**Background**

Search teams and engineer units must look into tunnels, cellars and collapsed buildings before anyone enters. They need a small, remotely driven tracked vehicle that carries a stabilised camera and a little equipment. Some will be lost underground, so the price must stay in the middle of the market. We expect to build 100 a year.

We are a small builder of special vehicles with our own assembly floor. The usual subcontractors are within reach: foundries, moulders, machinists, fabricators, printers, coaters, electronics houses and parts catalogues.

**Goals**

- Carry 10 kg on a free, flat place at least 200 mm square.
- Drive at 1 m/s or more on the level.
- Climb a 35 degree slope with the payload, and hold there if power or radio fails.
- Climb a 100 mm step.
- Work for two hours on a charge in mixed use.
- Turn the camera at least 130 degrees to each side, 40 down and 80 up. Keep the picture level when the vehicle leans 35 degrees.
- With nothing on the deck, see the floor from 0.5 m ahead of the nose.

**Constraints**

- At most 900 mm long, 500 wide and 500 high, with the camera in any position.
- At most 35 kg without payload, for two people to carry.
- At least 35 mm of clearance under the body.
- It will drop off slabs and steps. Take 10 g for a landing, with the payload.
- Rain, spray, mud and dust; no immersion.
- An emergency stop on the vehicle must cut the drives and hold the vehicle, but leave the video on.
- It must work with our present control station, whose vehicle radio needs 12 V and two aerials, and with our 29.4 V lithium chargers.

The designer's answer:

**What the slope, the turn and the drop ask for**

I budget 27 kg and size the structure for 30, so that growth doesn't break it. With the payload that makes 40 kg.

- Slope: 40 × 9.81 × sin 35° = 225 N, or 113 N a track. On a sprocket of 78.8 mm pitch radius that is 8.9 N m, and about 10 with rolling drag.
- Turning on the spot: at a friction of 0.7 on 414 mm of ground contact and 312 mm between track centres, each side needs about 7 N m.
- Landing: 40 kg at 10 g is 3.9 kN.

**Two motors that don't fit end to end**

Motors in line with the sprockets would be the simplest drive. But a 200 W motor with brake and encoder is 138 mm long. Two take 276 of the 300 mm that a 500 mm vehicle leaves between 100 mm tracks, before any gearbox. So the motors lie lengthwise, side by side, and each drives a 20:1 worm gearbox behind the hull. The price is efficiency, about 72%.

Each motor gives 0.64 × 20 × 0.72 = 9.2 N m at 150 rpm. With 33 teeth at 15 mm pitch that is 1.24 m/s. The driver's limit of 25 A a channel allows 21 N m, below the gearbox's 25.

The worm doesn't hold by itself. Parked on the slope, a track puts at most 8.9 / 20 = 0.44 N m on its motor, and a 1 N m spring brake holds that without current.

Belt pull must not bend the gearbox's hollow shaft. The sprocket shaft therefore has its own housing with two 6202 bearings and a lip seal.

**Following rubble without springs**

Fixed road wheels would lift the whole side over every lump. Sprung arms for each wheel would add many parts for little gain at walking pace. I choose four rocking bogies a side, an inner and an outer one on each of two pivots. At 15 degrees of swing one wheel rises 13 mm while its partner drops 11. Stock 75 mm castor wheels stand in pairs on both sides of a central beam, and the belt's guide lugs run between them.

Stub axles would put a landing's bending into the hull's 3 mm wall. Instead a 14.3 mm C45 rod passes right across the hull at each bogie pivot. In a flat, evenly shared landing each of the four rod ends takes 981 N, 66 mm out from the collar's flange. That is 65 N m, or 226 MPa. C45 yields above 300. But a 200 mm payload against the pedestal loads each front end with about 1.25 kN, or 288 MPa. That is too close, so the rods must be stronger.

Each side frame is welded from S235 box tube: two 20.6 × 28.6 × 1.5 tubes, one on the other, with turned bosses through them. Tube needs only jigs, no dies or moulds. The frame sits on both rods and is bolted to the hull by its drive plate.

**A nose that meets the step first**

The 120 mm idler's axis is 145 mm up, so a 100 mm edge meets the belt below it. Outside the belt a 160 mm toothed disc stands 8 mm ahead of the cleats and bites on edges. An M8 rod moves the idler through 25 mm to tension the belt.

The disc also takes the bumps. An unladen 10 g blow on it is 2.9 kN, 45.6 mm from the idler carrier: 134 N m, or about 800 MPa in a 12 mm axle. Hence quenched and tempered 42CrMo4, which yields at 900, though the nuts' preload comes on top. With the payload the blow is 3.9 kN and the stress about 1060 MPa, which this axle doesn't bear.

**A closed hull from folded sheet**

A hull milled from solid would start as 28 kg of aluminium, and a casting needs tooling that 100 a year pays back slowly. So the floor and end walls are one folded strip of 3 mm 5052, with two side plates welded on. The shape needs straight bends and seams that a torch can reach.

The deck closes it on 8 mm foam, which limiters hold at 5. Deck screws stand 230 mm apart across the hull. A 10 kg load spread over 200 mm bends the deck with about 32 N m at 10 g, or 103 MPa, where 5052-H32 yields near 190.

Without straps the load could slide off on the slope, onto someone below. So the five deck screws of each side also hold an angle rail of the same sheet, with four slots for 25 mm straps. The rails stand on top of the deck, which keeps the straps off the belts, and need no new holes near the gasket. The screws' ends stay about 10 mm above the cleats. Four straps go in the box: two over the load, one round its front and one round its back. At 10 g the load pulls with 981 N. Even against the pedestal, a 200 mm load has its middle 2 mm ahead of the foremost slots, so the strap there takes it all, with 502 N upward at each end. Over a load 50 mm high it leans inward and bends a rail with 17 N m between two screws, or 178 MPa, just below yield. A load 40 mm high makes that about 215 MPa, so the rail must be thicker. With the load at the deck's front edge it would be 831 N and about 295 MPa, which the rail doesn't bear. So a load of that size belongs against the pedestal.

The battery lies between the rods, on a shelf 10 mm above the belly, so a shallower dent doesn't reach it. Seven cells in series suit the 29.4 V charger.

**Seeing over the deck**

With the gimbal straight on the deck, the front edge would hide the floor to about 0.74 m ahead of the nose. A folded pedestal 78 mm high brings that to 0.28 m. It also houses the radio and gimbal controller, and carries the stop button and both aerials.

Geared servos would be stiffer at rest, but their play shows in the picture. I use direct-drive motors with hollow shafts that carry the leads. The roll and tilt motors' 0.03 N m would hold the whole 0.23 kg gimbal 13 mm off balance. Pan has 0.06 N m. Base, arm and yoke are printed in PA12, since their cups, stops and lead tunnels would need a mould with side cores for each. Four butyl mounts carry them.

**Power, leads and the stop**

The pack feeds a 50 A fuse, main switch, contactor and dual driver. The stop button is in series with the contactor's coil, the brakes and the precharge; the video has its own path. The control board closes the brakes half a second after the link is lost.

Leads to the pedestal have loops under the deck and pass a split grommet. The gimbal's leads leave through a potted gland that stands 4 mm above the pedestal's top.

**Building and opening it**

1. Weld hull, frames and rockers; then ream the collars and hubs, and face and bore the frames' pivot bosses, so that weld distortion doesn't reach the pivots.
2. Fit the gearboxes and motors to the empty hull, then the shaft units.
3. Push the rods through; slide on shims, inner rockers, frames and outer rockers; then fit the sprockets.
4. Lay on the belts, fit the outer idlers with their discs, and tension.
5. Fit the electrics and battery, then deck, lashing rails and pedestal.

The battery comes out upward, after the deck, its plug, four nuts and the tray with both boards. There is no hatch to leak, but no quick exchange either.

**Check against the brief**

- Size: met. 787 × 447 mm with the tensioners fully out, and at most 444 high as the head turns.
- Mass: 27 kg by budget; to be weighed.
- Payload place: met, about 238 mm long and 214 between the lashing rails, whose straps hold the load on the slope. For a 10 g landing, a 200 mm load must stand against the pedestal, and the rails must be thicker.
- Speed: met, 1.24 m/s by calculation.
- Slope: the brakes hold, with 1 N m against 0.44. Climbing needs about 10 N m against 9 rated and 21 peak, so only for some minutes; how many has to be worked out from the motors' heating. The hull has no fan, and the board lowers the current when motors or pack grow hot. Holding and climbing both need a friction of tan 35° = 0.70, all that I assume for turning. Grip is to be tested; if it falls short, the belt needs a softer rubber.
- Step: to be tested.
- Two hours: 454 Wh at an estimated 130 W on the level gives 3.5 hours. Mixed use is to be tested.
- Camera: met, 150 degrees each side, 45 down, 90 up and 40 of roll. Looking ahead on a 35 degree climb, though, it can dip only 10 degrees below level.
- View of the floor: met with a bare deck, from 0.28 m against 0.5. A tall payload hides it.
- Clearance: met, 43 mm under the gearboxes.
- Landing: not shown when flat, as the front rod reaches 288 of 300 MPa with the payload; missed on one corner. At the nose the idler's outer bearing takes 1.58 times the blow and can dent above about 2 kN, and the full unladen 2.9 kN brings the beams to yield and bends both rods, whose ends then see up to 6.5 kN in front and 6.5 − 2.9 = 3.6 kN behind. With the payload, 266 N m on the notched tongue of the idler carrier gives about 290 MPa. 6061-T6 yields near 275, so the carrier is milled from 7075-T6, which yields above 450. The disc's offset also twists it with 3.9 kN × 53.5 mm = 210 N m, and the combined stress at the notch has yet to be worked out. On one sprocket, 3.9 kN loads the outer 6202 with 7.5 kN, about twice its static rating, and bends the shaft inside it with about 370 MPa. That is past the 300 I count on for C45, so the shaft is quenched and tempered 42CrMo4, which yields above 700 at this thickness. To take 3.9 kN on any corner, both rods, the beams, idler axles, idler bearings and outer drive bearings must be stronger before release; their sizes have to be worked out, and they will add mass. The tensioner has no spring, so a wall at full speed is also too much; it needs one that takes 31 J.
- Weather: to be tested. The weakest joint is the deck's rear band, 84 mm behind the last screws.
- Emergency stop, radio and charger: the stop is met, since it cuts the current of contactor and brakes but not the video's. The radio gets its 12 V and two aerials; I assumed its size and band, which the buyer must confirm. The charging path suits 29.4 V but only 4 A, and its diode hides the pack from a charger that looks for it, so the chargers' data are needed too. The drop across the charging diode leaves the pack slightly short of full.
- Price: not costed; quotes for 100 a year must come first.

One more weak spot is the gimbal's arm, which should sway at about 32 Hz. Cleats at 30 mm pitch pass that at 0.96 m/s. The butyl and a notch filter must deal with it, to be tested; an arm printed in aluminium would be the remedy, if yoke and mounts then keep the sway above the 1.24 / 0.03 = 41 Hz of full speed, which must be checked.

The model below doesn't have these changes yet: it still has the PA12 arm, the 3 mm lashing rails and the tensioners without springs, and the rods, beams, idler axles, idler bearings and outer drive bearings as they were calculated here.

design.py (build123d, millimetres) builds the pieces and their assembly, and ends with product, the parts list, where each made piece names the folder of its shop programs. Its other words: bodies: what moves as one, the first standing still; joins: how the copies of a body hold; joints: a tree, each at 0 in the pose drawn; stops: copies that meet at the end of a range; couples: gears, screws, belts and cables; rolls: how it runs on the floor; cables: drawn only; order: each copy with the way it comes from, and how far; show: about six seconds of the product at work; along: threaded on before the wire is fixed; carries: the load of its use; yearly: how many are made in a year; spec: the ratings, loads, sizes and flows of such a product; drives: what moves each axis; tools: tool points with their payload. Part 1 of 4:

FILE: design.py
"""Tracked reconnaissance robot. The nose points to -x; x = 0 is the sprocket axis."""

from math import acos, asin, atan2, cos, degrees, dist, hypot, pi, radians, sin, sqrt, tan

from build123d import *


# Sheet gauges and bend radii
THIN, SHEET, ROCKER_T, PLATE, CAP_T, CARRIER_T = 1.9, 3.04, 3.42, 4.76, 1.21, 15.88
THIN_R, SHEET_R = 2, 3.2
RUBBER_T, RUBBER_SQUEEZED = 1, 0.85  # flat EPDM gaskets of the gearboxes
CLEAR = {2: 2.4, 3: 3.4, 4: 4.5, 5: 5.5, 6: 6.6, 8: 9}
PITCH = {2: 0.4, 3: 0.5, 4: 0.7, 5: 0.8, 6: 1, 8: 1.25, 10: 1.5, 12: 1.75, 14: 2}
CLINCH_HOLE, STANDOFF_D, STANDOFF_H = {4: 5.4, 5: 6.4}, 4.2, 8
LEAD_IN = 0.5

# Track and sprocket
SIDES = (-1, 1)  # left, right
TRACK_Y, TRACK_W, BELT_T = 156, 100, 5
CLEATS, CLEAT_H, CLEAT_T, CLEAT_JOG, CLEAT_MID, CLEAT_WING = 56, 7, 3, 4, 14, 24
HOLE_PITCH, TRACK_HOLE = 15, (7, 10)
GUIDE_L, GUIDE_H, GUIDE_Y = (11, 5), 7, (10.5, 15.5)  # lugs that meet the twin wheels before a hole's side meets a tooth
TEETH, TOOTH_H, TOOTH_ROOT, TOOTH_TIP = 33, 5.7, 5.6, 2.6
PITCH_R = TEETH * HOLE_PITCH / (2 * pi)
ROOT_R = PITCH_R - BELT_T / 2
RUN_Z = CLEAT_H + BELT_T
AXLE_Z = RUN_Z + ROOT_R
SPROCKET_HOLES, SPROCKET_RINGS, SPROCKET_TURN = 8, ((53, 30), (29, 11)), 7.5

# Wheels; "in" and "out" are measured from the middle of the track
WHEEL_D, WHEEL_W, WHEEL_CORE, WHEEL_HUB = 75, 25, 63, 20
WHEEL_IN, ROLLER_IN = 19.5, 27.5
WHEEL_Z = RUN_Z + WHEEL_D / 2
SINGLE_X, SINGLE_Z, ROLLER_X = -509, WHEEL_Z + 10, -270
IDLER_D, IDLER_W, IDLER_CORE, IDLER_HUB, IDLER_IN, IDLER_Z = 120, 32, 100, 30, 17, 145
IDLER_WEB, IDLER_SPACER_D = (15, 25), 19
DISC_D, DISC_POINTS, DISC_ROOT, DISC_LAND, DISC_TURN = 160, 13, 73.5, 4, 87
DISC_EYE, DISC_BOLTS, DISC_BOLT_R, DISC_TAB, DISC_GAP = 86, 6, 30, 12, 10
DISC_SPIGOT, SPIGOT_PLAY = 9, 0.05  # the spacers reach through the nylon web, so the screws clamp steel
WHEEL_BOLT, IDLER_BOLT, AXLE_PLAY, AXLE_THREAD, WHEEL_PLAY = 10, 12, 0.03, 20, 0.2
NUT_STACK = {10: 15, 12: 18}  # washer, lock nut and the thread that stands out

# Bogies
PIVOTS_X, PIVOT_Z, BOGIE_HALF, BOGIE_SWING = (-368, -172), 80, 46, 15
BOGIE_DROP = PIVOT_Z - WHEEL_Z
BOGIE_ARM, BOGIE_ANGLE = hypot(BOGIE_HALF, BOGIE_DROP), degrees(atan2(BOGIE_DROP, BOGIE_HALF))
ROCKER_IN, ROCKER_LEG, ROCKER_APEX, ROCKER_CROTCH = 44, 25, 14.5, 20
HUB_D, HUB_STEP, HUB_HOLE = 22.225, 20.8, 21
BUSH_D, BUSH_BORE, BUSH_L, BUSH_FLANGE, BUSH_T = 16.669, 14.35, 12.7, 22.2, 1.2  # for a 9/16 inch shaft
BOSS_SHOULDER, BOSS_BORE, BOSS_HALF, END_PLAY = 25.4, 14.4, 14, 0.5  # bored and faced after welding, true to the drive plate
SHIM = (15, 21, 1)  # DIN 988 at each end of a pivot, packed to between 0 and 2 for the end play
HUB_OUT = ROCKER_IN + ROCKER_T + 1
HUB_IN = BOSS_HALF + END_PLAY / 2 + BUSH_T
ROCKER_OUT = HUB_OUT + BUSH_T + END_PLAY / 2
PIVOT_HALF = ROCKER_OUT + SHIM[2]
PIN_D, PIN_SPIGOT, PIN_HOLE, PIN_TIP = 14, 8, 8.2, 12
CLIP_GROOVE, CLIP_SLOT = {10: 9.6, 15: 14.3}, 1.1  # DIN 471
BLOCK, BLOCK_SEAT, SEAT_DEEP, STOP_ANGLE = (16, 11), 11, 3, BOGIE_ANGLE - BOGIE_SWING
ROD_D, ROD_END = 14.287, NUT_STACK[10] + 1.5
ROD_HALF, ROD_THREAD = TRACK_Y + PIVOT_HALF + ROD_END, ROD_END - 1.5 * PITCH[10]
COLLAR_D, COLLAR_T, COLLAR_NECK = 31, 4, 19
COLLAR_HOLE, COLLAR_BORE = 19.2, 14.5  # reamed in line after welding

# Side frame
BEAM_W, BEAM_H, BEAM_WALL, BEAM_X, BEAM_Z, TUBE_R = 20.637, 28.575, 1.5, (-523, -92), 46, 2  # two tubes, one on the other
BEAM_TOP = BEAM_Z + 2 * BEAM_H
LOWER_Z, UPPER_Z = BEAM_Z + BEAM_H / 2, BEAM_TOP - BEAM_H / 2
SLIDE_H, SLIDE_WALL, SLIDE_L = 31.75, 2, 118
SLIDE_Z = BEAM_TOP + SLIDE_H / 2
POST_H, DRAIN_D = 57, 5
OUTRIGGER = (28.575, 15.875)
AXLE_BOSS_D, AXLE_BOSS_HOLE, AXLE_BORE = 15.875, 16, 10.1
LUG_X, LUG_W, LUG_T, LUG_FOOT, WELD_GAP = -505, 31, 7.94, 3, 0.3
SCREW_Z, SCREW_D, SCREW_L, TENSION = 150, 8, 140, (-15, 10)
TONGUE_H, TONGUE_END, HEAD_R, HORN_X, HORN_TOP = 27, -425, 17, (-556, -541), 160
LIMIT_X, LIMIT_Z, LIMIT_D, LIMIT_L, LIMIT_NOTCH = -470, SLIDE_Z - 9, 5, 24, 8.5

# Hull and deck, measured from the sprocket axis along the sloping deck
SLOPE = 3
HULL_X, HULL_HALF, HULL_Z = (-450, -68), 86, (-45, 113)
HULL_IN, FLOOR_Z = HULL_HALF - SHEET, HULL_Z[0] + SHEET
SIDE_FLANGE, END_FLANGE = 40, 24
FOAM_T, FOAM_SQUEEZED, FOAM_W, FOAM_R, GASKET_INSET, LIMITER_D, EAR_W = 6, 4, 10, 4, 4, 10, 18  # soft closed-cell EPDM
DECK_FOAM, DECK_SQUEEZED = 8, 5  # the deck's gasket, thick enough to follow the deck behind its last screws
GASKET_WINDOW = HULL_X[1] - HULL_X[0] - 2 * (END_FLANGE - GASKET_INSET), 2 * (HULL_HALF + GASKET_INSET)
DECK_X, DECK_W, DECK_R = (-525, -56), 325, 30
DECK_Z = HULL_Z[1] + DECK_SQUEEZED
DECK_SCREWS = [(-415 + 62 * k, side * 115) for side in SIDES for k in range(5)]
LASH_Y, LASH_TOP, LASH_END, LASH_SLOT = (-8, 17), 30, 15, (28, 6, 18)  # lashing rails, measured from the deck's screws; slots for 25 mm straps and their height
DECK_WAY_Y, DECK_GROMMET = -20, (20, 24)  # a hole under the pedestal that passes the plugs, and the flange of the split grommet that shuts it
DECK_LEADS = -4.5, 0, 5.7, 3.3  # where the leads to radio, gimbal and stop button lie across it

# Drive; y is measured from the middle of the robot
GEAR_Y, GEAR_RATIO, WORM_Z = 45, 20, 35
GEAR_L, GEAR_W, GEAR_Z, GEAR_FACE = 86, 60, (-43, 66), 33
GEAR_BOLT_R, GEAR_SPIGOT, SPIGOT_H, GEAR_NOSE, NOSE_T = 31, 40, 2, HULL_X[1] + RUBBER_SQUEEZED, 12
MOTOR_BOLTS, MOTOR_FLANGE, MOTOR_FLANGE_R = (30, 74), (66, 88), 7  # screws above and below the motor, where a straight driver passes it
MOTOR_HOLE, MOTOR_SCREW_HOLE = GEAR_SPIGOT + 1, 6
MOTOR_D, MOTOR_L, MOTOR_FLANGE_T, MOTOR_SHAFT = 63, 110, 6, 11
BRAKE_D, BRAKE_L, ENCODER_D, ENCODER_L, OUTLET_H = 56, 18, 40, 10, 4
PLATE_STUDS, STUD_D, STUD_L, STUD_HOLE = ((-84, 44), (-118, 52), (-140, 20), (-82, -8)), 6, 16, 7
PLATE_EDGE, PLATE_R, PLATE_PLAY, PLATE_WINDOW = 11, 40, 1, (-56, 12, 30)
HOUSING_Y = GEAR_Y + GEAR_FACE
HOUSING_L, HOUSING_D, HOUSING_FLANGE, HOUSING_THROAT = 66, 44, 75, 30
BEARING, BEARINGS_AT, SEAL = (15, 35, 11), (6, 41), (28, 40, 7)  # 6202 bearings and a DIN 3760 seal
BORE_CLIP = (37, 1.6)  # DIN 472
SPACER_D, SPACER_BORE, RELIEF_D = 20, 15.1, 14.7  # between the inner rings, over the relieved journal
SHAFT_Y, SHAFT_D = (15, 200), 14
LAND_Y, SEAL_LEAD_D = (135, 151), 26.2  # the seal runs on the widest part of the shaft, so it goes on and off over the end
SHAFT_THREAD, CENTRE_D = 14, 4
SPROCKET_BORE, SPROCKET_FLATS, SEAT_PLAY, BEARING_GRIP = 22, 14.6, 0.2, 0.01
SEAT_D, SEAT_FLATS, JOURNAL_D = SPROCKET_BORE - SEAT_PLAY, SPROCKET_FLATS - SEAT_PLAY, BEARING[0] + BEARING_GRIP
KEY, KEY_DEPTH = (25, 5), 3  # DIN 6885

# Inside the hull
BATTERY, BATTERY_X, CRUSH_GAP = (136, 116, 72), -282, 10  # the belly may dent by the gap before it meets the shelf
SHELF_Z = FLOOR_Z + CRUSH_GAP + SHEET
BATTERY_Z = SHELF_Z + FOAM_SQUEEZED
TRAY_Z, TRAY_PLAY, TRAY_FOOT, TRAY_TAB = BATTERY_Z + BATTERY[2] + FOAM_SQUEEZED, 0.5, 79, (70, 24)
TRAY_STUDS, PAD, FLOOR_STUD_D = [(x, y) for x in (-45, 45) for y in (-72, 72)], (124, 104), 4
BOARD, BOARD_X, BOARD_T, BOARD_HOLES, BOARD_R = (64, 96), -33, 1.6, (55, 87), 3
DRIVER, DRIVER_X, DRIVER_HOLES = (60, 96), 34, (51, 87)
PLUGS = {"supply": (-26.5, -24), "stop": (-26.5, 6), "coil": (-26, 22), "left encoder": (26, -26), "driver": (26, 0), "right encoder": (26, 26),
         "radio": (0, -42), "gimbal": (0, 42), "left brake": (15, -42), "right brake": (15, 42), "pack": (-26, -11)}
PLUG_PITCH = 3.96  # JST VH, for supply and stop button
BAY_X, FUSE_Y, CONTACTOR_Y, BAY_STUDS, EAR_T = -416, -43, 30, 31, 8
ROW_X, ROW_Y, ROW_STUDS = -386, (-50, -3, 44), 17  # board fuse, charge fuse and charge diode
TAP_X, TAP_Y = -403, 74  # precharge fuse, lengthwise beside the contactor
PANEL_Z, PANEL_Y, PANEL_HOLES = 62, (-52, 52), (22.3, 16.2)  # main switch and GX16 charging socket

# Pedestal, measured from the middle of its top
PED_X, PED_TOP, PED_L, PED_W, PED_FOOT, PED_TOE = -231, 302, 93, 100, 70, 54
FOOT_FOAM, FOOT_SQUEEZED = 4, 2.5  # closed-cell EPDM on limiters: 28 to 47% of squeeze under a sole that strays by 0.35
PED_H = PED_TOP - AXLE_Z - (DECK_Z + SHEET + FOOT_SQUEEZED) / cos(radians(SLOPE)) + PED_X * tan(radians(SLOPE))
HAT_HALF, FOOT_GASKET, FOOT_WINDOW, FOOT_R = PED_L / 2 - THIN, (PED_L + 4, 2 * PED_FOOT), (80, 84), 3
STOP_Z, STOP_HOLE = -38, 22.3  # stop button on the right wall, above the deck and clear of the tracks
GLAND_D, GLAND_HOLE, GLAND_BORE, GLAND_FLANGE, GLAND_Z = 10.5, 10.7, 8.2, (15.875, 1.2), (-6, 4)  # a potted stack for the gimbal's leads, above any puddle
PED_SCREWS = [(x, y) for x in (-28, 28) for y in (-61, 61)]
AERIAL_AT, AERIAL_HOLE, AERIAL_L, AERIAL_RISE, AERIAL_SPLAY = (36, -38), 6.5, 98, 44, 45  # SMA bulkhead
UNIT_SCREWS = [(y, z) for y in (-20, 20) for z in (-56, -26)]
DAMPERS = [(x, y) for x in (-29, 29) for y in (-36, 36)]
DAMPER_D, DAMPER_H, DAMPER_HEAD, DAMPER_STUD = 12, 6, 3, (3, 22)  # rubber under and over each arm of the base, on a stud
DAMPER_NECK, SLEEVE_D, DAMPER_PRELOAD = 8.5, 6, 0.5
FRAME, FRAME_WINDOW, FRAME_MOUTH, FRAME_R = (74, 88), 48, 40, 8  # open to the right, where rain runs off

# Gimbal, measured from the point where its three axes cross
GIMBAL_H, PAN, ROLL, TILT = 87, -25, 11, 5
PAN_RANGE, ROLL_RANGE, TILT_RANGE = (-152, 152), (-42, 42), (-47, 92)  # to the stops; the controller keeps 2 degrees off them
PAN_MOTOR, SMALL_MOTOR, MOTOR_BORE, ROTOR_BOLT_R = (28, 15, 9.5), (23, 10, 8), 4.5, 7  # diameter, height, bolt radius
WALL, SKIN, MOTOR_GAP, WAY_D = 2.5, 2, 2, 5.5
BASE_D, BASE_Z, BASE_ARM, BASE_THROAT = 43, (-83, -68.5), (11, 3), 12.5
BASE_EYE, BASE_RIB, BASE_BUMP = 14, (5, 6), (9, 11)
BASE_DRAIN, SUNK_HEAD = 2.5, 4.5
PAN_SEAT = BASE_Z[0] + WALL + PAN_MOTOR[1]
PAN_HUB_D, PAN_HUB_Z, PAN_CAP_D = 37, (-67.5, -57), 32
HUB_BLEND, BLEND_T = (30, 5.5), 8.5  # the hub runs out into the arm as a drop: middle and radius of its tip
ARM_PATH, ARM_W, ARM_T, ARM_R, TUNNEL = ((12, -61.7), (38, -61.7), (51, -48.5), (57, -7)), 14, 9, 8, 4.8
ROLL_SEAT, ROLL_HOUSING_D, ROLL_HOUSING_X, CAP_D, CAP_LEDGE, CAP_PLAY = 44.5, 29, (48, 61.5), 23, 1, 0.2
YOKE_IN, YOKE_T, YOKE_H, YOKE_R, YOKE_BOSS_D, YOKE_OUT, BOSS_BEVEL = (40, 43.5), 7, 15, (6, 14), 26, 54, 0.6
YOKE_LIP, YOKE_TUNNEL, LEAD_WINDOW = 1.2, 4, 11  # a closed way for the leads, which opens only under the tilt motor
PIVOT_BEARING, PIVOT_Y, PIVOT_BOSS, ACCESS_D = (4, 13, 5), 44.3, (7.5, 8.5), 4  # 624 bearing
PAN_LUG, ROLL_LUG, TILT_LUG = ((15.5, 17.8), 20, 4), ((12.7, 14.5), 24, 3.5), ((10.3, 13), 24, 4.3)  # stop lugs: radii, degrees, height
LUG_PLAY = 0.6
LEAD, FINE, PAN_LEAD_X = 0.8, 1, 3.3  # fine three-core leads, and a micro-coaxial bundle to the head
LEADS = ("black", 0.95), ("white", 1.8)  # a motor's phases and its encoder, and how far each lies beside the bundle
HEAD_L, HEAD_W, HEAD_H, HEAD_CORNER, BEZEL_L, BEZEL_PROUD, BEZEL_R = 69, 82, 39, 7, 6, 1, 2.5
PANEL, PANEL_R, PANEL_DEEP, PANEL_BEVEL = (44, 58), 8, 0.8, 35
BEZEL_SCREWS, POST_D, PILOT_D, PILOT_L, TAPPING_HOLE = (68, 25), 8, 2.3, 9, 3.2
HEAD_RIM, HEAD_FOAM, HEAD_SQUEEZED = 1.2, 3, 2  # the bezel stops on the shell's rim, and its spigot presses closed-cell EPDM onto a ledge
LENS_HOLE, GLASS, CAMERA_X, CAMERA_HOLES, IMU_X, IMU_HOLES = 16, (20, 1.1), -13, (29, 22), 23, 20

HULL = Pos(0, 0, AXLE_Z) * Rot(0, SLOPE, 0)
PEDESTAL = Pos(PED_X, 0, PED_TOP)
FOOT = Pos(0, 0, -PED_H) * Rot(0, SLOPE, 0)
GIMBAL = PEDESTAL * Pos(0, 0, GIMBAL_H)
PANNED = GIMBAL * Rot(0, 0, PAN)
ROLLED = PANNED * Rot(ROLL, 0, 0)
TILTED = ROLLED * Rot(0, TILT, 0)
CUT, ON, FLIP = Mode.SUBTRACT, (Align.CENTER, Align.CENTER, Align.MIN), Rot(180, 0, 0)


def polar(r, angle, at=(0, 0)):
    return at[0] + r * cos(radians(angle)), at[1] + r * sin(radians(angle))


def corners(a, b):
    return [(x * a / 2, y * b / 2) for x in SIDES for y in SIDES]


def square_on(r):
    return [polar(r, 45 + 90 * k) for k in range(4)]


def in_hull(place):
    """A place of the robot in the hull's sloping coordinates."""
    return (HULL.inverse() * place).position


def wrap(circles):
    """Straights of a band laid anticlockwise round circles (x, y, r): start, end and the angle of the outward normal."""
    runs = []
    for (*a, ra), (*b, rb) in zip(circles, circles[1:] + circles[:1]):
        normal = degrees(atan2(b[1] - a[1], b[0] - a[0]) - acos((ra - rb) / dist(a, b)))
        runs.append((polar(ra, normal, a), polar(rb, normal, b), normal))
    return runs


def wrapped(circles):
    """The face inside such a band."""
    runs = wrap(circles)
    with BuildSketch() as sketch:
        with BuildLine():
            for (*centre, r), before, after in zip(circles, runs[-1:] + runs, runs):
                ThreePointArc(before[1], polar(r, before[2] + (after[2] - before[2]) % 360 / 2, centre), after[0])
                Line(after[0], after[1])
        make_face()
    return sketch.sketch


def folded(path, thickness, radius, plane):
    """The section of a strip bent along a middle line, with that inside radius."""
    points = [Vector(p) for p in path]
    ways = [(b - a).normalized() for a, b in zip(points, points[1:])]
    pairs = list(zip(ways[:1] + ways, ways + ways[-1:]))
    mitres = [Vector(-a.Y - b.Y, a.X + b.X) * (thickness / 2 / (1 + a.dot(b))) for a, b in pairs]
    with BuildSketch(plane) as sketch:
        Polygon(*[p - m for p, m in zip(points, mitres)], *[p + m for p, m in zip(points, mitres)][::-1], align=None)
        for p, m, (a, b) in list(zip(points, mitres, pairs))[1:-1]:
            inward = m if a.cross(b).Z > 0 else -m
            fillet(sketch.vertices().sort_by_distance(p + inward)[0], radius)
            fillet(sketch.vertices().sort_by_distance(p - inward)[0], radius + thickness)
    return sketch.sketch


def turned(profile):
    """A half section from (diameter, z) points."""
    points = [(d / 2, z) for d, z in profile]
    if sum(a[0] * b[1] - a[1] * b[0] for a, b in zip(points, points[1:] + points[:1])) < 0:
        points.reverse()
    with BuildSketch(Plane.XZ) as sketch:
        Polygon(*points, align=None)
    return sketch.sketch


def rounds(d, span, at=((0, 0),), plane=Plane.XY, mode=Mode.ADD):
    """Round bosses or holes at points of a plane, from one height above it to another."""
    with Locations(*[plane.location * Pos(x, y, min(span)) for x, y in at]):
        Cylinder(d / 2, abs(span[1] - span[0]), align=ON, mode=mode)


def block(x, y, z, mode=Mode.ADD):
    """A block between two values on each axis."""
    with Locations((min(x), min(y), min(z))):
        Box(abs(x[1] - x[0]), abs(y[1] - y[0]), abs(z[1] - z[0]), align=Align.MIN, mode=mode)


def sector(radii, angles, span, plane=Plane.XY, mode=Mode.ADD):
    """A piece of a ring on a plane, between two radii, two angles and two heights."""
    with BuildSketch(plane.offset(span[0])) as sketch:
        with BuildLine():
            inner, outer = [CenterArc((0, 0), r, angles[0], angles[1] - angles[0]) for r in radii]
            Line(inner @ 0, outer @ 0)
            Line(inner @ 1, outer @ 1)
        make_face()
    extrude(sketch.sketch, span[1] - span[0], dir=plane.z_dir, mode=mode)


def about(size, middle=0):
    return middle - size / 2, middle + size / 2


def track_wheels(idler_x, grow=0):
    """The circles that the belt's middle line runs round."""
    r = BELT_T / 2 + grow
    return [(0, AXLE_Z, ROOT_R + r), (idler_x, IDLER_Z, IDLER_D / 2 + r), (SINGLE_X, SINGLE_Z, WHEEL_D / 2 + r),
            (PIVOTS_X[0] - BOGIE_HALF, WHEEL_Z, WHEEL_D / 2 + r)]


def track_legs(idler_x):
    """Each arc and the straight after it: circle, first angle, arc length, straight."""
    circles = track_wheels(idler_x)
    runs = wrap(circles)
    return [(c, a[2], radians((b[2] - a[2]) % 360) * c[2], b) for c, a, b in zip(circles, runs[-1:] + runs, runs)]


def taut_idler():
    """The tensioner pushes the idler out until the belt is taut."""
    x = SINGLE_X - IDLER_D
    for _ in range(12):
        x += (sum(arc + dist(*run[:2]) for _, _, arc, run in track_legs(x)) - 2 * CLEATS * HOLE_PITCH) / 2
    return x


IDLER_X = taut_idler()
TOP_RUN = wrap(track_wheels(IDLER_X))[0]
ROLLER_Z = TOP_RUN[0][1] + ((TOP_RUN[0][0] - ROLLER_X) * cos(radians(TOP_RUN[2])) - (WHEEL_D + BELT_T) / 2) / sin(radians(TOP_RUN[2]))
RODS = [(p.X, p.Z) for p in (in_hull(Pos(x, 0, PIVOT_Z)) for x in PIVOTS_X)]
FOOT_SCREWS = [(p.X, p.Y) for p in (in_hull(PEDESTAL * FOOT * Pos(x, y)) for x, y in PED_SCREWS)]
DECK_WAY = in_hull(PEDESTAL * FOOT).X, DECK_WAY_Y
MOTOR_SCREWS = [(side * GEAR_Y + y, WORM_Z + z) for side in SIDES for y, z in corners(*MOTOR_BOLTS)]
FLOOR_STUDS = [(x, y + way * half) for x, row, half in ((BAY_X, (FUSE_Y, CONTACTOR_Y), BAY_STUDS), (ROW_X, ROW_Y, ROW_STUDS)) for y in row for way in SIDES]
FLOOR_STUDS += [(TAP_X + way * ROW_STUDS, TAP_Y) for way in SIDES]
SHELF_STUDS = [(BATTERY_X + x, y) for x, y in TRAY_STUDS]
STANDOFFS = [(middle + x, y) for middle, holes in ((BOARD_X, BOARD_HOLES), (DRIVER_X, DRIVER_HOLES)) for x, y in corners(*holes)]


# ---------------------------------------------------------------- Turned pieces: (diameter, z) along the outside

def plain_outside(d, z0, z1, edge=LEAD_IN):
    return [(d - 2 * edge, z0), (d, z0 + edge), (d, z1 - edge), (d - 2 * edge, z1)]


def plain_bore(d, z0, z1, edge=LEAD_IN):
    return [(d + 2 * edge, z0), (d, z0 + edge), (d, z1 - edge), (d + 2 * edge, z1)]


def stud_outside(shank, thread, half, length):
    """A stud with a thread at each end."""
    tip = PITCH[thread] * 0.7
    end = plain_outside(shank, 0, half - length, 0.3)[2:] + [(thread, half - length)] if shank > thread else []
    end += [(min(shank, thread), half - tip), (thread - 2 * tip, half)]
    return [(d, -z) for d, z in end[::-1]] + end


SPROCKET_IN, SPROCKET_OUT = about(PLATE, TRACK_Y)
SEAT_END, THREAD_END = SPROCKET_OUT - 0.8, SPROCKET_OUT + 2.2
SHAFT_CLIP_Y, SHAFT_SHOULDER_Y, WHEEL_CLIP_Y = HOUSING_Y + BEARINGS_AT[0], HOUSING_Y + BEARINGS_AT[1] + BEARING[2], WHEEL_IN - WHEEL_PLAY
SPACER_Z, THROAT_Z, FLANGE_T = (BEARINGS_AT[0] + BEARING[2], BEARINGS_AT[1]), (BEARINGS_AT[1] + BEARING[2], HOUSING_L - SEAL[2]), HULL_HALF - HOUSING_Y
RELIEF_Y = HOUSING_Y + SPACER_Z[0] + 1, HOUSING_Y + SPACER_Z[1] - 1
COLLAR_L, WEB_T = TRACK_Y - PIVOT_HALF - HULL_HALF, IDLER_WEB[1] - IDLER_WEB[0]
AXLE_HALF = {"wheel": WHEEL_IN + WHEEL_HUB + NUT_STACK[10], "roller": ROLLER_IN + WHEEL_HUB + NUT_STACK[10], "idler": IDLER_IN + IDLER_HUB + NUT_STACK[12]}

TIE_ROD = stud_outside(ROD_D, WHEEL_BOLT, ROD_HALF, ROD_END)
WHEEL_AXLE = stud_outside(WHEEL_BOLT - AXLE_PLAY, WHEEL_BOLT, AXLE_HALF["wheel"], AXLE_THREAD)
ROLLER_AXLE = stud_outside(WHEEL_BOLT - AXLE_PLAY, WHEEL_BOLT, AXLE_HALF["roller"], AXLE_THREAD)
IDLER_AXLE = stud_outside(IDLER_BOLT - AXLE_PLAY, IDLER_BOLT, AXLE_HALF["idler"], AXLE_THREAD)
PIVOT_BOSS_RING = (plain_outside(BOSS_SHOULDER, -BOSS_HALF, 0)[:2] + [(BOSS_SHOULDER, -BEAM_W / 2), (HUB_STEP, -BEAM_W / 2)] + plain_outside(HUB_STEP, 0, BOSS_HALF)[2:],
                   plain_bore(BOSS_BORE, -BOSS_HALF, BOSS_HALF))
WHEEL_BOSS_RING = plain_outside(AXLE_BOSS_D, -WHEEL_IN, WHEEL_IN), plain_bore(AXLE_BORE, -WHEEL_IN, WHEEL_IN)
ROLLER_BOSS_RING = plain_outside(AXLE_BOSS_D, -ROLLER_IN, ROLLER_IN), plain_bore(AXLE_BORE, -ROLLER_IN, ROLLER_IN)
ROCKER_HUB_RING = (plain_outside(HUB_D, HUB_IN, 0, 0.3)[:2] + [(HUB_D, ROCKER_IN), (HUB_STEP, ROCKER_IN)] + plain_outside(HUB_STEP, 0, HUB_OUT, 0.3)[2:],
                   plain_bore(BUSH_D, HUB_IN, HUB_OUT))
DISC_SPACER_RING = (plain_outside(DISC_SPIGOT - SPIGOT_PLAY, -WEB_T, 0, 0.3)[:2] + [(DISC_SPIGOT - SPIGOT_PLAY, 0)] + plain_outside(DISC_TAB, 0, DISC_GAP, 0.3),
                    plain_bore(CLEAR[5], -WEB_T, DISC_GAP, 0.3))
IDLER_SPACER_RING = plain_outside(IDLER_SPACER_D, CARRIER_T / 2, IDLER_IN), plain_bore(IDLER_BOLT + 0.2, CARRIER_T / 2, IDLER_IN)
BEARING_SPACER_RING = plain_outside(SPACER_D, *SPACER_Z, 0.3), plain_bore(SPACER_BORE, *SPACER_Z, 0.3)
COLLAR_RING = (plain_outside(COLLAR_NECK, -SHEET, 0)[:2] + [(COLLAR_NECK, 0)] + plain_outside(COLLAR_D, 0, COLLAR_T) + [(COLLAR_NECK, COLLAR_T)]
               + plain_outside(COLLAR_NECK, 0, COLLAR_L, 0.3)[2:], plain_bore(COLLAR_BORE, -SHEET, COLLAR_L))
HOUSING_RING = (
    plain_outside(GEAR_SPIGOT - 0.03, -SPIGOT_H, 0)[:2] + [(GEAR_SPIGOT - 0.03, 0)] + plain_outside(HOUSING_FLANGE, 0, FLANGE_T)
    + [(HOUSING_D, FLANGE_T)] + plain_outside(HOUSING_D, 0, HOUSING_L)[2:],
    plain_bore(BEARING[1], -SPIGOT_H, 0)[:2] + [(BEARING[1], THROAT_Z[0]), *[(HOUSING_THROAT, z) for z in THROAT_Z], (SEAL[1], THROAT_Z[1])] + plain_bore(SEAL[1], 0, HOUSING_L)[2:])
GLAND_RING = (plain_outside(GLAND_D, GLAND_Z[0], 0, 0.3)[:2] + [(GLAND_D, 0), (GLAND_FLANGE[0], 0), GLAND_FLANGE, (GLAND_D, GLAND_FLANGE[1])] + plain_outside(GLAND_D, *GLAND_Z, 0.3)[2:],
              plain_bore(GLAND_BORE, *GLAND_Z, 0.3))
ROCKER_PIN = (
    plain_outside(WHEEL_BOLT - AXLE_PLAY, PIN_TIP, 0, 0.3)[:2] + [(WHEEL_BOLT - AXLE_PLAY, WHEEL_IN + WHEEL_HUB), (PIN_D, WHEEL_IN + WHEEL_HUB), (PIN_D, ROCKER_IN), (PIN_SPIGOT, ROCKER_IN)]
    + plain_outside(PIN_SPIGOT, 0, ROCKER_IN + ROCKER_T)[2:])
DRIVE_SHAFT = (
    plain_outside(SHAFT_D - 0.02, SHAFT_Y[0], 0, 1)[:2] + [(SHAFT_D - 0.02, HOUSING_Y + 1), (JOURNAL_D, HOUSING_Y + 2)]
    + [(JOURNAL_D, RELIEF_Y[0]), (RELIEF_D, RELIEF_Y[0] + 1), (RELIEF_D, RELIEF_Y[1] - 1), (JOURNAL_D, RELIEF_Y[1])]
    + [(JOURNAL_D, SHAFT_SHOULDER_Y), (SPACER_D, SHAFT_SHOULDER_Y), (SPACER_D, LAND_Y[0])]
    + plain_outside(SEAL[0], *LAND_Y)[:2] + [(SEAL[0], LAND_Y[1]), (SEAL_LEAD_D, SPROCKET_IN), (SEAT_D, SPROCKET_IN)]
    + plain_outside(SEAT_D, 0, SEAT_END, 0.3)[2:] + [(SHAFT_THREAD, SEAT_END)] + plain_outside(SHAFT_THREAD, 0, SHAFT_Y[1], 1.4)[2:])


def make_ring(outside, bore):
    with BuildPart() as ring:
        revolve(turned(outside + bore[::-1]), Axis.Z)
    return ring.part


def make_stud(outside):
    with BuildPart() as stud:
        revolve(turned([(0, outside[0][1]), *outside, (0, outside[-1][1])]), Axis.Z)
    return stud.part


def make_tie_rod():
    return make_stud(TIE_ROD)


def make_wheel_axle():
    return make_stud(WHEEL_AXLE)


def make_roller_axle():
    return make_stud(ROLLER_AXLE)


def make_idler_axle():
    return make_stud(IDLER_AXLE)


def make_pivot_boss():
    return make_ring(*PIVOT_BOSS_RING)


def make_wheel_boss():
    return make_ring(*WHEEL_BOSS_RING)


def make_roller_boss():
    return make_ring(*ROLLER_BOSS_RING)


def make_rocker_hub():
    return make_ring(*ROCKER_HUB_RING)


def make_disc_spacer():
    return make_ring(*DISC_SPACER_RING)


def make_idler_spacer():
    return make_ring(*IDLER_SPACER_RING)


def make_bearing_spacer():
    return make_ring(*BEARING_SPACER_RING)


def make_pivot_collar():
    return make_ring(*COLLAR_RING)


def make_lead_gland():
    return make_ring(*GLAND_RING)


def make_rocker_pin():
    with BuildPart() as pin:
        add(make_stud(ROCKER_PIN))
        add(make_washer(CLIP_GROOVE[10], PIN_D, CLIP_SLOT, WHEEL_CLIP_Y - CLIP_SLOT), mode=CUT)
    return pin.part


def make_bearing_housing():
    with BuildPart() as housing:
        add(make_ring(*HOUSING_RING))
        rounds(BORE_CLIP[0], (BEARINGS_AT[0] - BORE_CLIP[1], BEARINGS_AT[0]), mode=CUT)
        rounds(CLEAR[6], (0, FLANGE_T), square_on(GEAR_BOLT_R), mode=CUT)
    return housing.part


def make_drive_shaft():
    with BuildPart() as shaft:
        add(make_stud(DRIVE_SHAFT))
        add(make_washer(CLIP_GROOVE[15], SPACER_D, CLIP_SLOT, SHAFT_CLIP_Y - CLIP_SLOT), mode=CUT)
        for way, end in zip((1, -1), SHAFT_Y):
            revolve(turned([(0, end), (CENTRE_D, end), (0, end + way * CENTRE_D / 2 / tan(radians(30)))]), Axis.Z, mode=CUT)
            block(about(SEAT_D), (way * SEAT_FLATS / 2, way * SEAT_D), (SPROCKET_IN, SPROCKET_OUT), CUT)
        with BuildSketch(Plane.ZX.offset(SHAFT_D / 2 - KEY_DEPTH)):
            with Locations((GEAR_Y, 0)):
                SlotOverall(*KEY)
        extrude(amount=KEY[1], mode=CUT)
    return shaft.part


# ---------------------------------------------------------------- Side frame and running gear

def make_box_tube(width, height, wall, length):
    """Box tube along x from its origin."""
    with BuildPart() as tube:
        with BuildSketch(Plane.YZ):
            RectangleRounded(width, height, TUBE_R)
            Rectangle(width - 2 * wall, height - 2 * wall, mode=CUT)
        extrude(amount=length)
    return tube.part


BEAM_HOLES, LOWER_HOLES = ([(HUB_HOLE, x - BEAM_X[0], PIVOT_Z - z) for x in PIVOTS_X] for z in (UPPER_Z, LOWER_Z))
SINGLE_HOLE = [(AXLE_BOSS_HOLE, SINGLE_X - BEAM_X[0], SINGLE_Z - LOWER_Z)]
SLIDE_HOLES = [(LIMIT_D, LIMIT_X - BEAM_X[0], LIMIT_Z - SLIDE_Z)]
POST_HOLES = [(AXLE_BOSS_HOLE, ROLLER_Z - BEAM_TOP, 0)]
OUTRIGGER_L = TRACK_Y + BEAM_W / 2 - HULL_HALF - PLATE


def cross_holes(holes):
    for d, x, z in holes:
        rounds(d, about(BEAM_W), [(x, z)], Plane.XZ, CUT)


def make_beam():
    with BuildPart() as beam:
        add(make_box_tube(BEAM_W, BEAM_H, BEAM_WALL, BEAM_X[1] - BEAM_X[0]))
        cross_holes(BEAM_HOLES)
        rounds(DRAIN_D, (0, BEAM_H), [(ROLLER_X - BEAM_X[0], 0)], mode=CUT)
    return beam.part


def make_lower_beam():
    with BuildPart() as beam:
        add(make_box_tube(BEAM_W, BEAM_H, BEAM_WALL, BEAM_X[1] - BEAM_X[0]))
        cross_holes(LOWER_HOLES + SINGLE_HOLE)
    return beam.part


def make_slide_tube():
    with BuildPart() as tube:
        add(make_box_tube(BEAM_W, SLIDE_H, SLIDE_WALL, SLIDE_L))
        cross_holes(SLIDE_HOLES)
    return tube.part


def make_roller_post():
    with BuildPart() as post:
        add(make_box_tube(BEAM_W, SLIDE_H, SLIDE_WALL, POST_H))
        cross_holes(POST_HOLES)
    return post.part


def make_outrigger():
    return make_box_tube(*OUTRIGGER, BEAM_WALL, OUTRIGGER_L)


def make_stop_block():
    """The origin is the middle of the rocker pin as it lies in the hollow, which spreads its blow."""
    floor = (WHEEL_BOLT - AXLE_PLAY) / 2
    with BuildPart() as stop:
        with BuildSketch() as outline:
            with Locations((0, floor - SEAT_DEEP)):
                Rectangle(*BLOCK, align=(Align.CENTER, Align.MIN))
            fillet(outline.vertices().group_by(Axis.Y)[-1], 2)
            with Locations((0, floor - BLOCK_SEAT / 2)):
                Circle(BLOCK_SEAT / 2, mode=CUT)
        extrude(amount=PLATE)
    return stop.part


def make_drive_plate():
    with BuildPart() as plate:
        extrude(wrapped([(0, 0, PLATE_R), *[(x, y, PLATE_EDGE) for x, y in PLATE_STUDS[1:]]]), PLATE, dir=(0, 0, 1))
        with BuildSketch():
            Circle((HOUSING_D + PLATE_PLAY) / 2)
            with Locations(*square_on(GEAR_BOLT_R), *PLATE_STUDS):
                Circle(STUD_HOLE / 2)
            with Locations(PLATE_WINDOW[:2]):
                SlotOverall(PLATE_WINDOW[2] * 1.6, PLATE_WINDOW[2], rotation=90)
        extrude(amount=PLATE, mode=CUT)
    return plate.part


def make_tension_lug():
    """A saddle over the slide tube; the origin is the tension screw's axis."""
    foot, roof = BEAM_TOP + LUG_FOOT - SCREW_Z, BEAM_TOP + SLIDE_H - SCREW_Z
    with BuildPart() as lug:
        with BuildSketch() as outline:
            with Locations((0, foot)):
                Rectangle(LUG_W, HORN_TOP + 2 - SCREW_Z - foot, align=(Align.CENTER, Align.MIN))
            fillet(outline.vertices().group_by(Axis.Y)[-1], LUG_W / 3)
            with Locations((0, roof)):
                Rectangle(BEAM_W + WELD_GAP, SLIDE_H, align=(Align.CENTER, Align.MAX), mode=CUT)
            Circle(CLEAR[SCREW_D] / 2, mode=CUT)
        extrude(amount=LUG_T)
    return lug.part


def make_idler_carrier():
    """Tongue, screw post and axle eye in one plate; the origin is the idler's axis."""
    low, high = (z - IDLER_Z for z in about(TONGUE_H, SLIDE_Z))
    horn, end, top = [x - IDLER_X for x in HORN_X], TONGUE_END - IDLER_X, HORN_TOP - IDLER_Z
    notch = LIMIT_X - IDLER_X + TENSION[0] - LIMIT_D / 2, LIMIT_X - IDLER_X + TENSION[1] + LIMIT_D / 2
    with BuildPart() as carrier:
        with BuildSketch() as outline:
            with BuildLine():
                heel = CenterArc((0, 0), HEAD_R, 60, 175)
                Polyline(heel @ 1, (HEAD_R, low), (notch[0], low), (notch[0], low + LIMIT_NOTCH), (notch[1], low + LIMIT_NOTCH), (notch[1], low),
                         (end - 2, low), (end, low + 2), (end, high - 2), (end - 2, high), (horn[1], high), (horn[1], top), (horn[0], top),
                         (horn[0], high + 6), (horn[0] - 6, high + 6), heel @ 0)
            make_face()
            Circle(IDLER_BOLT / 2, mode=CUT)
        extrude(amount=CARRIER_T)
        rounds(SCREW_D, horn, [(SCREW_Z - IDLER_Z, CARRIER_T / 2)], Plane.YZ, CUT)
    return carrier.part


def make_rocker_plate():
    with BuildPart() as rocker:
        with BuildSketch() as outline:
            for way in SIDES:
                with Locations((way * BOGIE_HALF / 2, -BOGIE_DROP / 2)):
                    SlotCenterToCenter(BOGIE_ARM, ROCKER_LEG, rotation=-way * BOGIE_ANGLE)
            fillet(outline.vertices().sort_by_distance((0, -ROCKER_LEG / 2))[0], ROCKER_CROTCH)
            Circle(ROCKER_APEX)
            Circle(HUB_HOLE / 2, mode=CUT)
            with Locations(*[(way * BOGIE_HALF, -BOGIE_DROP) for way in SIDES]):
                Circle(PIN_HOLE / 2, mode=CUT)
        extrude(amount=ROCKER_T)
    return rocker.part


def make_sprocket():
    step, root, tip = 360 / TEETH, degrees(asin(TOOTH_ROOT / 2 / ROOT_R)), ROOT_R + TOOTH_H
    with BuildPart() as sprocket:
        with BuildSketch():
            with BuildLine():
                for k in range(TEETH):
                    a, b = (polar(tip - TOOTH_TIP / 3, k * step + way * degrees(TOOTH_TIP / 2 / tip)) for way in SIDES)
                    Line(polar(ROOT_R, k * step - root), a)
                    ThreePointArc(a, polar(tip, k * step), b)
                    Line(b, polar(ROOT_R, k * step + root))
                    RadiusArc(polar(ROOT_R, k * step + root), polar(ROOT_R, (k + 1) * step - root), -ROOT_R)
            make_face()
            for r, d in SPROCKET_RINGS:
                with PolarLocations(r, SPROCKET_HOLES):
                    Circle(d / 2, mode=CUT)
        extrude(amount=PLATE)
        with BuildSketch():
            Circle(SPROCKET_BORE / 2)
            Rectangle(2 * SPROCKET_BORE, SPROCKET_FLATS, mode=Mode.INTERSECT)
        extrude(amount=PLATE, mode=CUT)
    return sprocket.part


def make_climbing_disc():
    step, land = 360 / DISC_POINTS, degrees(DISC_LAND / DISC_D)
    with BuildPart() as disc:
        with BuildSketch():
            with BuildLine():
                for k in range(DISC_POINTS):
                    Line(polar(DISC_D / 2, k * step - land), polar(DISC_D / 2, k * step + land))
                    ThreePointArc(polar(DISC_D / 2, k * step + land), polar(DISC_ROOT, (k + 0.5) * step), polar(DISC_D / 2, (k + 1) * step - land))
            make_face()
            Circle(DISC_EYE / 2, mode=CUT)
            with PolarLocations(DISC_BOLT_R + DISC_TAB, DISC_BOLTS):  # flat tabs on spacers, too short to joggle on the brake
                SlotCenterToCenter(2 * DISC_TAB, DISC_TAB)
            with PolarLocations(DISC_BOLT_R, DISC_BOLTS):
                Circle(CLEAR[5] / 2, mode=CUT)
        extrude(amount=SHEET)
    return disc.part


# ---------------------------------------------------------------- Hull, deck and pedestal

def make_hull_tub():
    front, rear = HULL_X[0] + SHEET / 2, HULL_X[1] - SHEET / 2
    floor, top = HULL_Z[0] + SHEET / 2, HULL_Z[1] - SHEET / 2
    path = [(HULL_X[0] + END_FLANGE, top), (front, top), (front, floor), (rear, floor), (rear, top), (HULL_X[1] - END_FLANGE, top)]
    with BuildPart() as tub:
        extrude(folded(path, SHEET, SHEET_R, Plane.XZ), HULL_IN, both=True)
        for y, d in zip(PANEL_Y, PANEL_HOLES):
            rounds(d, about(SHEET, front), [(y, PANEL_Z)], Plane.YZ, CUT)
        rounds(MOTOR_HOLE, about(SHEET, rear), [(side * GEAR_Y, WORM_Z) for side in SIDES], Plane.YZ, CUT)
        rounds(MOTOR_SCREW_HOLE, about(SHEET, rear), MOTOR_SCREWS, Plane.YZ, CUT)
        rounds(FLOOR_STUD_D, about(SHEET, floor), FLOOR_STUDS + SHELF_STUDS, mode=CUT)
    return tub.part


def make_left_side():
    """The wall lies in x and y with its inner face on z = 0; the deck flange turns outward."""
    top = HULL_Z[1] - SHEET / 2
    with BuildPart() as side:
        extrude(folded([(HULL_Z[0], SHEET / 2), (top, SHEET / 2), (top, SHEET + SIDE_FLANGE)], SHEET, SHEET_R, Plane.YZ.offset(HULL_X[0])),
                HULL_X[1] - HULL_X[0], dir=(1, 0, 0))
        fillet(side.edges().filter_by(Axis.Z).group_by(Axis.Y)[0], SHEET_R + SHEET)
        rounds(COLLAR_HOLE, (0, SHEET), RODS, mode=CUT)
        rounds(STUD_D, (0, SHEET), PLATE_STUDS, mode=CUT)
        rounds(CLINCH_HOLE[5], about(SHEET, top), [(y - HULL_IN, x) for x, y in DECK_SCREWS if y > 0], Plane.ZX, CUT)
    return side.part


def make_right_side():
    with BuildPart() as side:
        add(mirror(make_left_side(), Plane.XY, mode=Mode.PRIVATE))
    return side.part


def make_deck_gasket():
    """A narrow band, so that it bows the deck little beyond the last screws; its ears hold the limiters."""
    with BuildPart() as gasket:
        with BuildSketch():
            for x, y in DECK_SCREWS[:len(DECK_SCREWS) // 2]:
                with Locations((x, 0)):
                    SlotCenterToCenter(2 * abs(y), EAR_W, rotation=90)
            with Locations((sum(HULL_X) / 2, 0)):
                RectangleRounded(*[size + 2 * FOAM_W for size in GASKET_WINDOW], FOAM_R + FOAM_W)
                RectangleRounded(*GASKET_WINDOW, FOAM_R, mode=CUT)
            with Locations(*DECK_SCREWS):
                Circle(LIMITER_D / 2, mode=CUT)
        extrude(amount=DECK_FOAM)
    return gasket.part


def make_gearbox_gasket():
    with BuildPart() as gasket:
        with BuildSketch():
            RectangleRounded(*MOTOR_FLANGE, MOTOR_FLANGE_R)
            Circle(MOTOR_HOLE / 2, mode=CUT)
            with Locations(*corners(*MOTOR_BOLTS)):
                Circle(CLEAR[5] / 2, mode=CUT)
        extrude(amount=RUBBER_T)
    return gasket.part


def make_deck():
    with BuildPart() as deck:
        with BuildSketch():
            with Locations((sum(DECK_X) / 2, 0)):
                RectangleRounded(DECK_X[1] - DECK_X[0], DECK_W, DECK_R)
            for d, at in ((CLEAR[5], DECK_SCREWS), (CLINCH_HOLE[4], FOOT_SCREWS), (DECK_GROMMET[0], [DECK_WAY])):
                with Locations(*at):
                    Circle(d / 2, mode=CUT)
        extrude(amount=SHEET)
    return deck.part


def make_lashing_rail():
    """An angle under the deck screws of one side; the origin lies under the middle one."""
    screws = [x - DECK_SCREWS[2][0] for x, y in DECK_SCREWS if y > 0]
    with BuildPart() as rail:
        extrude(folded([(LASH_Y[0], SHEET / 2), (LASH_Y[1], SHEET / 2), (LASH_Y[1], LASH_TOP)], SHEET, SHEET_R, Plane.YZ), screws[-1] + LASH_END, both=True)
        fillet(rail.edges().filter_by(Axis.Y).group_by(Axis.Z)[-1], 8)
        rounds(CLEAR[5], (0, SHEET), [(x, 0) for x in screws], mode=CUT)
        with BuildSketch(Plane.XZ):
            with Locations(*[(sum(pair) / 2, LASH_SLOT[2]) for pair in zip(screws, screws[1:])]):
                SlotOverall(*LASH_SLOT[:2])
        extrude(amount=2 * LASH_Y[1], dir=(0, 1, 0), mode=CUT)
    return rail.part


TRAY_HALF = [size / 2 + TRAY_PLAY for size in BATTERY[:2]]


def make_battery_shelf():
    with BuildPart() as shelf:
        with BuildSketch():
            RectangleRounded(2 * TRAY_HALF[0], 2 * TRAY_FOOT, FOAM_R + FOAM_W)
            with Locations(*TRAY_STUDS):
                Circle(CLEAR[4] / 2, mode=CUT)
        extrude(amount=SHEET)
    return shelf.part


def make_battery_tray():
    """A hat over the battery that carries the boards; the origin is the middle of its underside."""
    x, y, top, foot = TRAY_HALF[0] + THIN / 2, TRAY_HALF[1] + THIN / 2, THIN / 2, SHELF_Z - TRAY_Z + THIN / 2
    with BuildPart() as tray:
        extrude(folded([(-TRAY_FOOT, foot), (-y, foot), (-y, top), (y, top), (y, foot), (TRAY_FOOT, foot)], THIN, THIN_R, Plane.YZ), TRAY_HALF[0] - THIN_R, both=True)
        extrude(folded([(-x, -TRAY_TAB[1]), (-x, top), (x, top), (x, -TRAY_TAB[1])], THIN, THIN_R, Plane.XZ), TRAY_TAB[0] / 2, both=True)
        rounds(STANDOFF_D, (0, THIN), STANDOFFS, mode=CUT)
        rounds(CLEAR[4], about(THIN, foot), TRAY_STUDS, mode=CUT)
    return tray.part


def make_battery_pad():
    """A frame, so that it presses near the tray's bends."""
    with BuildPart() as pad:
        with BuildSketch():
            RectangleRounded(*PAD, FOAM_R + FOAM_W)
            RectangleRounded(*[size - 2 * FOAM_W for size in PAD], FOAM_R, mode=CUT)
        extrude(amount=FOAM_T)
    return pad.part


def make_control_board():
    with BuildPart() as board:
        with BuildSketch():
            RectangleRounded(*BOARD, BOARD_R)
            with Locations(*corners(*BOARD_HOLES)):
                Circle(3.2 / 2, mode=CUT)
        extrude(amount=BOARD_T)
    return board.part


def make_pedestal():
    """A hat whose feet follow the deck's slope, so the top is level."""
    y, top, bend, low = (PED_W - THIN) / 2, -THIN / 2, THIN + THIN_R, -PED_H - 10
    with BuildPart() as pedestal:
        extrude(folded([(-y, low), (-y, top), (y, top), (y, low)], THIN, THIN_R, Plane.YZ), HAT_HALF, both=True)
        split(bisect_by=Plane(FOOT).offset(2 * bend), keep=Keep.TOP)
        for way in SIDES:
            extrude(folded([(way * y, 3 * bend), (way * y, THIN / 2), (way * PED_FOOT, THIN / 2)], THIN, THIN_R, Plane(FOOT * Plane.YZ.location)), PED_L, both=True)
        block(about(2 * HAT_HALF), about(2 * PED_W), (low, 0), Mode.INTERSECT)
        rounds(GLAND_HOLE, (-THIN, 0), mode=CUT)
        rounds(DAMPER_STUD[0], (-THIN, 0), DAMPERS, mode=CUT)
        rounds(AERIAL_HOLE, about(PED_W), [AERIAL_AT], Plane.XZ, CUT)
        rounds(STOP_HOLE, (-PED_W / 2, 0), [(0, STOP_Z)], Plane.XZ, CUT)
        rounds(CLEAR[4], (0, THIN), PED_SCREWS, Plane(FOOT), CUT)
    return pedestal.part


def make_pedestal_end(way):
    """Closes the hat at the front (-1) or the back (1); its toes cover the feet's bends."""
    sole = -PED_H - way * (PED_L - THIN) / 2 * tan(radians(SLOPE))
    half = [(PED_TOE, sole), (PED_TOE, sole + THIN), (PED_W / 2, sole + THIN), (PED_W / 2, 0)]
    with BuildPart() as end:
        with BuildSketch() as outline:
            Polygon(*half, *[(-y, z) for y, z in half[::-1]], align=None)
            fillet(outline.vertices().group_by(Axis.Y)[-1], THIN + THIN_R)
            fillet(outline.vertices().group_by(Axis.Y)[1].filter_by_position(Axis.X, *about(PED_W + 1)), THIN_R)
            with Locations(*UNIT_SCREWS):
                Circle(CLEAR[3] / 2, mode=CUT)
        extrude(amount=THIN)
    return end.part


def make_pedestal_front():
    return make_pedestal_end(-1)

def make_pedestal_back():
    return make_pedestal_end(1)


def make_pedestal_gasket():
    with BuildPart() as gasket:
        with BuildSketch():
            RectangleRounded(*FOOT_GASKET, FOOT_R)
            RectangleRounded(*FOOT_WINDOW, FOOT_R, mode=CUT)
            with Locations(*PED_SCREWS):
                Circle(LIMITER_D / 2, mode=CUT)
        extrude(amount=FOOT_FOAM)
    return gasket.part


# ---------------------------------------------------------------- Gimbal

def make_damper_frame():
    with BuildPart() as frame:
        with BuildSketch() as outline:
            RectangleRounded(*FRAME, FRAME_R)
            Circle(FRAME_WINDOW / 2, mode=CUT)
            Rectangle(FRAME_MOUTH, FRAME[1], align=(Align.CENTER, Align.MIN), mode=CUT)
            fillet(outline.vertices().group_by(Axis.Y)[-1].filter_by_position(Axis.X, *about(FRAME_MOUTH + 1)), FRAME_R / 2)
            with Locations(*DAMPERS):
                Circle(CLEAR[3] / 2, mode=CUT)
        extrude(amount=THIN)
    return frame.part


def lug_way(lug, travel, middle):
    """The angles that a stop lug sweeps."""
    return about(travel[1] - travel[0] + lug[1], middle)


DAMPER_TOP, SLEEVE_L = THIN + DAMPER_H - GIMBAL_H, DAMPER_H + BASE_ARM[1] + DAMPER_HEAD


def make_gimbal_base():
    way, deck, reach = lug_way(PAN_LUG, PAN_RANGE, 0), DAMPER_TOP + BASE_ARM[1], hypot(*DAMPERS[0]) - BASE_EYE / 2
    with BuildPart() as base:
        rounds(BASE_D, BASE_Z)
        chamfer(base.edges().sort_by(Axis.Z)[-1], 1.5)
        with BuildSketch(Plane.XY.offset(DAMPER_TOP)):
            for x, y in DAMPERS[:2]:
                SlotCenterToCenter(2 * hypot(x, y), BASE_ARM[0], rotation=degrees(atan2(y, x)))
            with Locations(*DAMPERS):
                Circle(BASE_EYE / 2)
                Circle(DAMPER_NECK / 2, mode=CUT)
        extrude(amount=BASE_ARM[1])
        for x, y in DAMPERS[:2]:
            with BuildSketch(Plane.XZ.rotated((0, 0, degrees(atan2(y, x))))):
                Polygon((-reach, deck), (reach, deck), *[(end * BASE_D / 2, deck + BASE_RIB[1]) for end in SIDES[::-1]], align=None)
            extrude(amount=BASE_RIB[0] / 2, both=True)
        rounds(BASE_BUMP[0], (BASE_Z[0], BASE_Z[0] + BASE_BUMP[1]), [(0, -BASE_D / 2)])
        rounds(PAN_HUB_D, (BASE_Z[0] + WALL, BASE_Z[1]), mode=CUT)
        sector((PAN_LUG[0][0] - LUG_PLAY, PAN_HUB_D / 2 + 1), (way[1], way[0] + 360), BASE_Z)  # pan stop
        rounds(BASE_THROAT, BASE_Z, mode=CUT)
        rounds(BASE_DRAIN, BASE_Z, [(0, side * (PAN_HUB_D + PAN_MOTOR[0]) / 4) for side in SIDES], mode=CUT)
        with Locations(*[Pos(x, y, BASE_Z[0]) * FLIP for x, y in square_on(PAN_MOTOR[2])]):
            CounterSinkHole(CLEAR[2] / 2, SUNK_HEAD / 2, WALL, 90)
    return base.part


def cap_room(cap_d, floor, face, plane):
    """The room for screw heads and leads under a motor cap, with the cap's seat."""
    rounds(cap_d - 2 * CAP_LEDGE, (floor, face), plane=plane, mode=CUT)
    rounds(cap_d, (face - CAP_T, face), plane=plane, mode=CUT)


STATOR_X, YOKE_REAR = ROLL_SEAT + SMALL_MOTOR[1], YOKE_IN[0] + YOKE_T


def make_pan_arm():
    with BuildPart() as arm:
        extrude(folded(ARM_PATH, ARM_T, ARM_R, Plane.XZ), ARM_W / 2, both=True)
        fillet([e for face in arm.faces().filter_by(Axis.Y) for e in face.edges() if abs(e.length - ARM_T) > 0.01], 2)
        rounds(PAN_HUB_D, PAN_HUB_Z)
        extrude(Plane.XY.offset(PAN_HUB_Z[1]) * wrapped([(0, 0, PAN_HUB_D / 2), (HUB_BLEND[0], 0, HUB_BLEND[1])]), BLEND_T, dir=(0, 0, -1))
        rounds(ROLL_HOUSING_D, ROLL_HOUSING_X, plane=Plane.YZ)
        fillet(arm.edges().filter_by(GeomType.CIRCLE).sort_by(Axis.X)[-1], 0.4)
        rounds(PAN_MOTOR[0] + MOTOR_GAP, (PAN_HUB_Z[0], PAN_SEAT), mode=CUT)
        cap_room(PAN_CAP_D, PAN_SEAT + WALL, PAN_HUB_Z[1], Plane.XY)
        rounds(WAY_D + 1, PAN_HUB_Z, mode=CUT)
        rounds(CLEAR[2], PAN_HUB_Z, square_on(ROTOR_BOLT_R), mode=CUT)
        rounds(SMALL_MOTOR[0] + MOTOR_GAP, (ROLL_HOUSING_X[0], STATOR_X), plane=Plane.YZ, mode=CUT)
        cap_room(CAP_D, STATOR_X + WALL, ROLL_HOUSING_X[1], Plane.YZ)
        rounds(WAY_D + 1, ROLL_HOUSING_X, plane=Plane.YZ, mode=CUT)
        rounds(CLEAR[2], ROLL_HOUSING_X, square_on(SMALL_MOTOR[2]), Plane.YZ, CUT)
        extrude(folded(ARM_PATH, TUNNEL, ARM_R + (ARM_T - TUNNEL) / 2, Plane.XZ), TUNNEL / 2, both=True, mode=CUT)
        block((STATOR_X - 1.5, ARM_PATH[-1][0]), about(TUNNEL), (-SMALL_MOTOR[0] / 2 - 5, ARM_PATH[-1][1]), CUT)
        # Lug that stops the pan, and the notch that stops the roll
        sector(PAN_LUG[0], about(PAN_LUG[1]), (PAN_HUB_Z[0] - PAN_LUG[2], PAN_HUB_Z[0]))
        sector((SMALL_MOTOR[0] / 2, ROLL_LUG[0][1] + LUG_PLAY), lug_way(ROLL_LUG, ROLL_RANGE, -90), (ROLL_HOUSING_X[0], YOKE_REAR + ROLL_LUG[2] + LUG_PLAY), Plane.YZ, CUT)
    return arm.part


def yoke_plan(grow, radius):
    with BuildSketch() as plan:
        Rectangle(YOKE_IN[0] + grow, 2 * (YOKE_IN[1] + grow), align=(Align.MIN, Align.CENTER))
        fillet(plan.vertices().group_by(Axis.X)[-1], radius)
    return plan.sketch
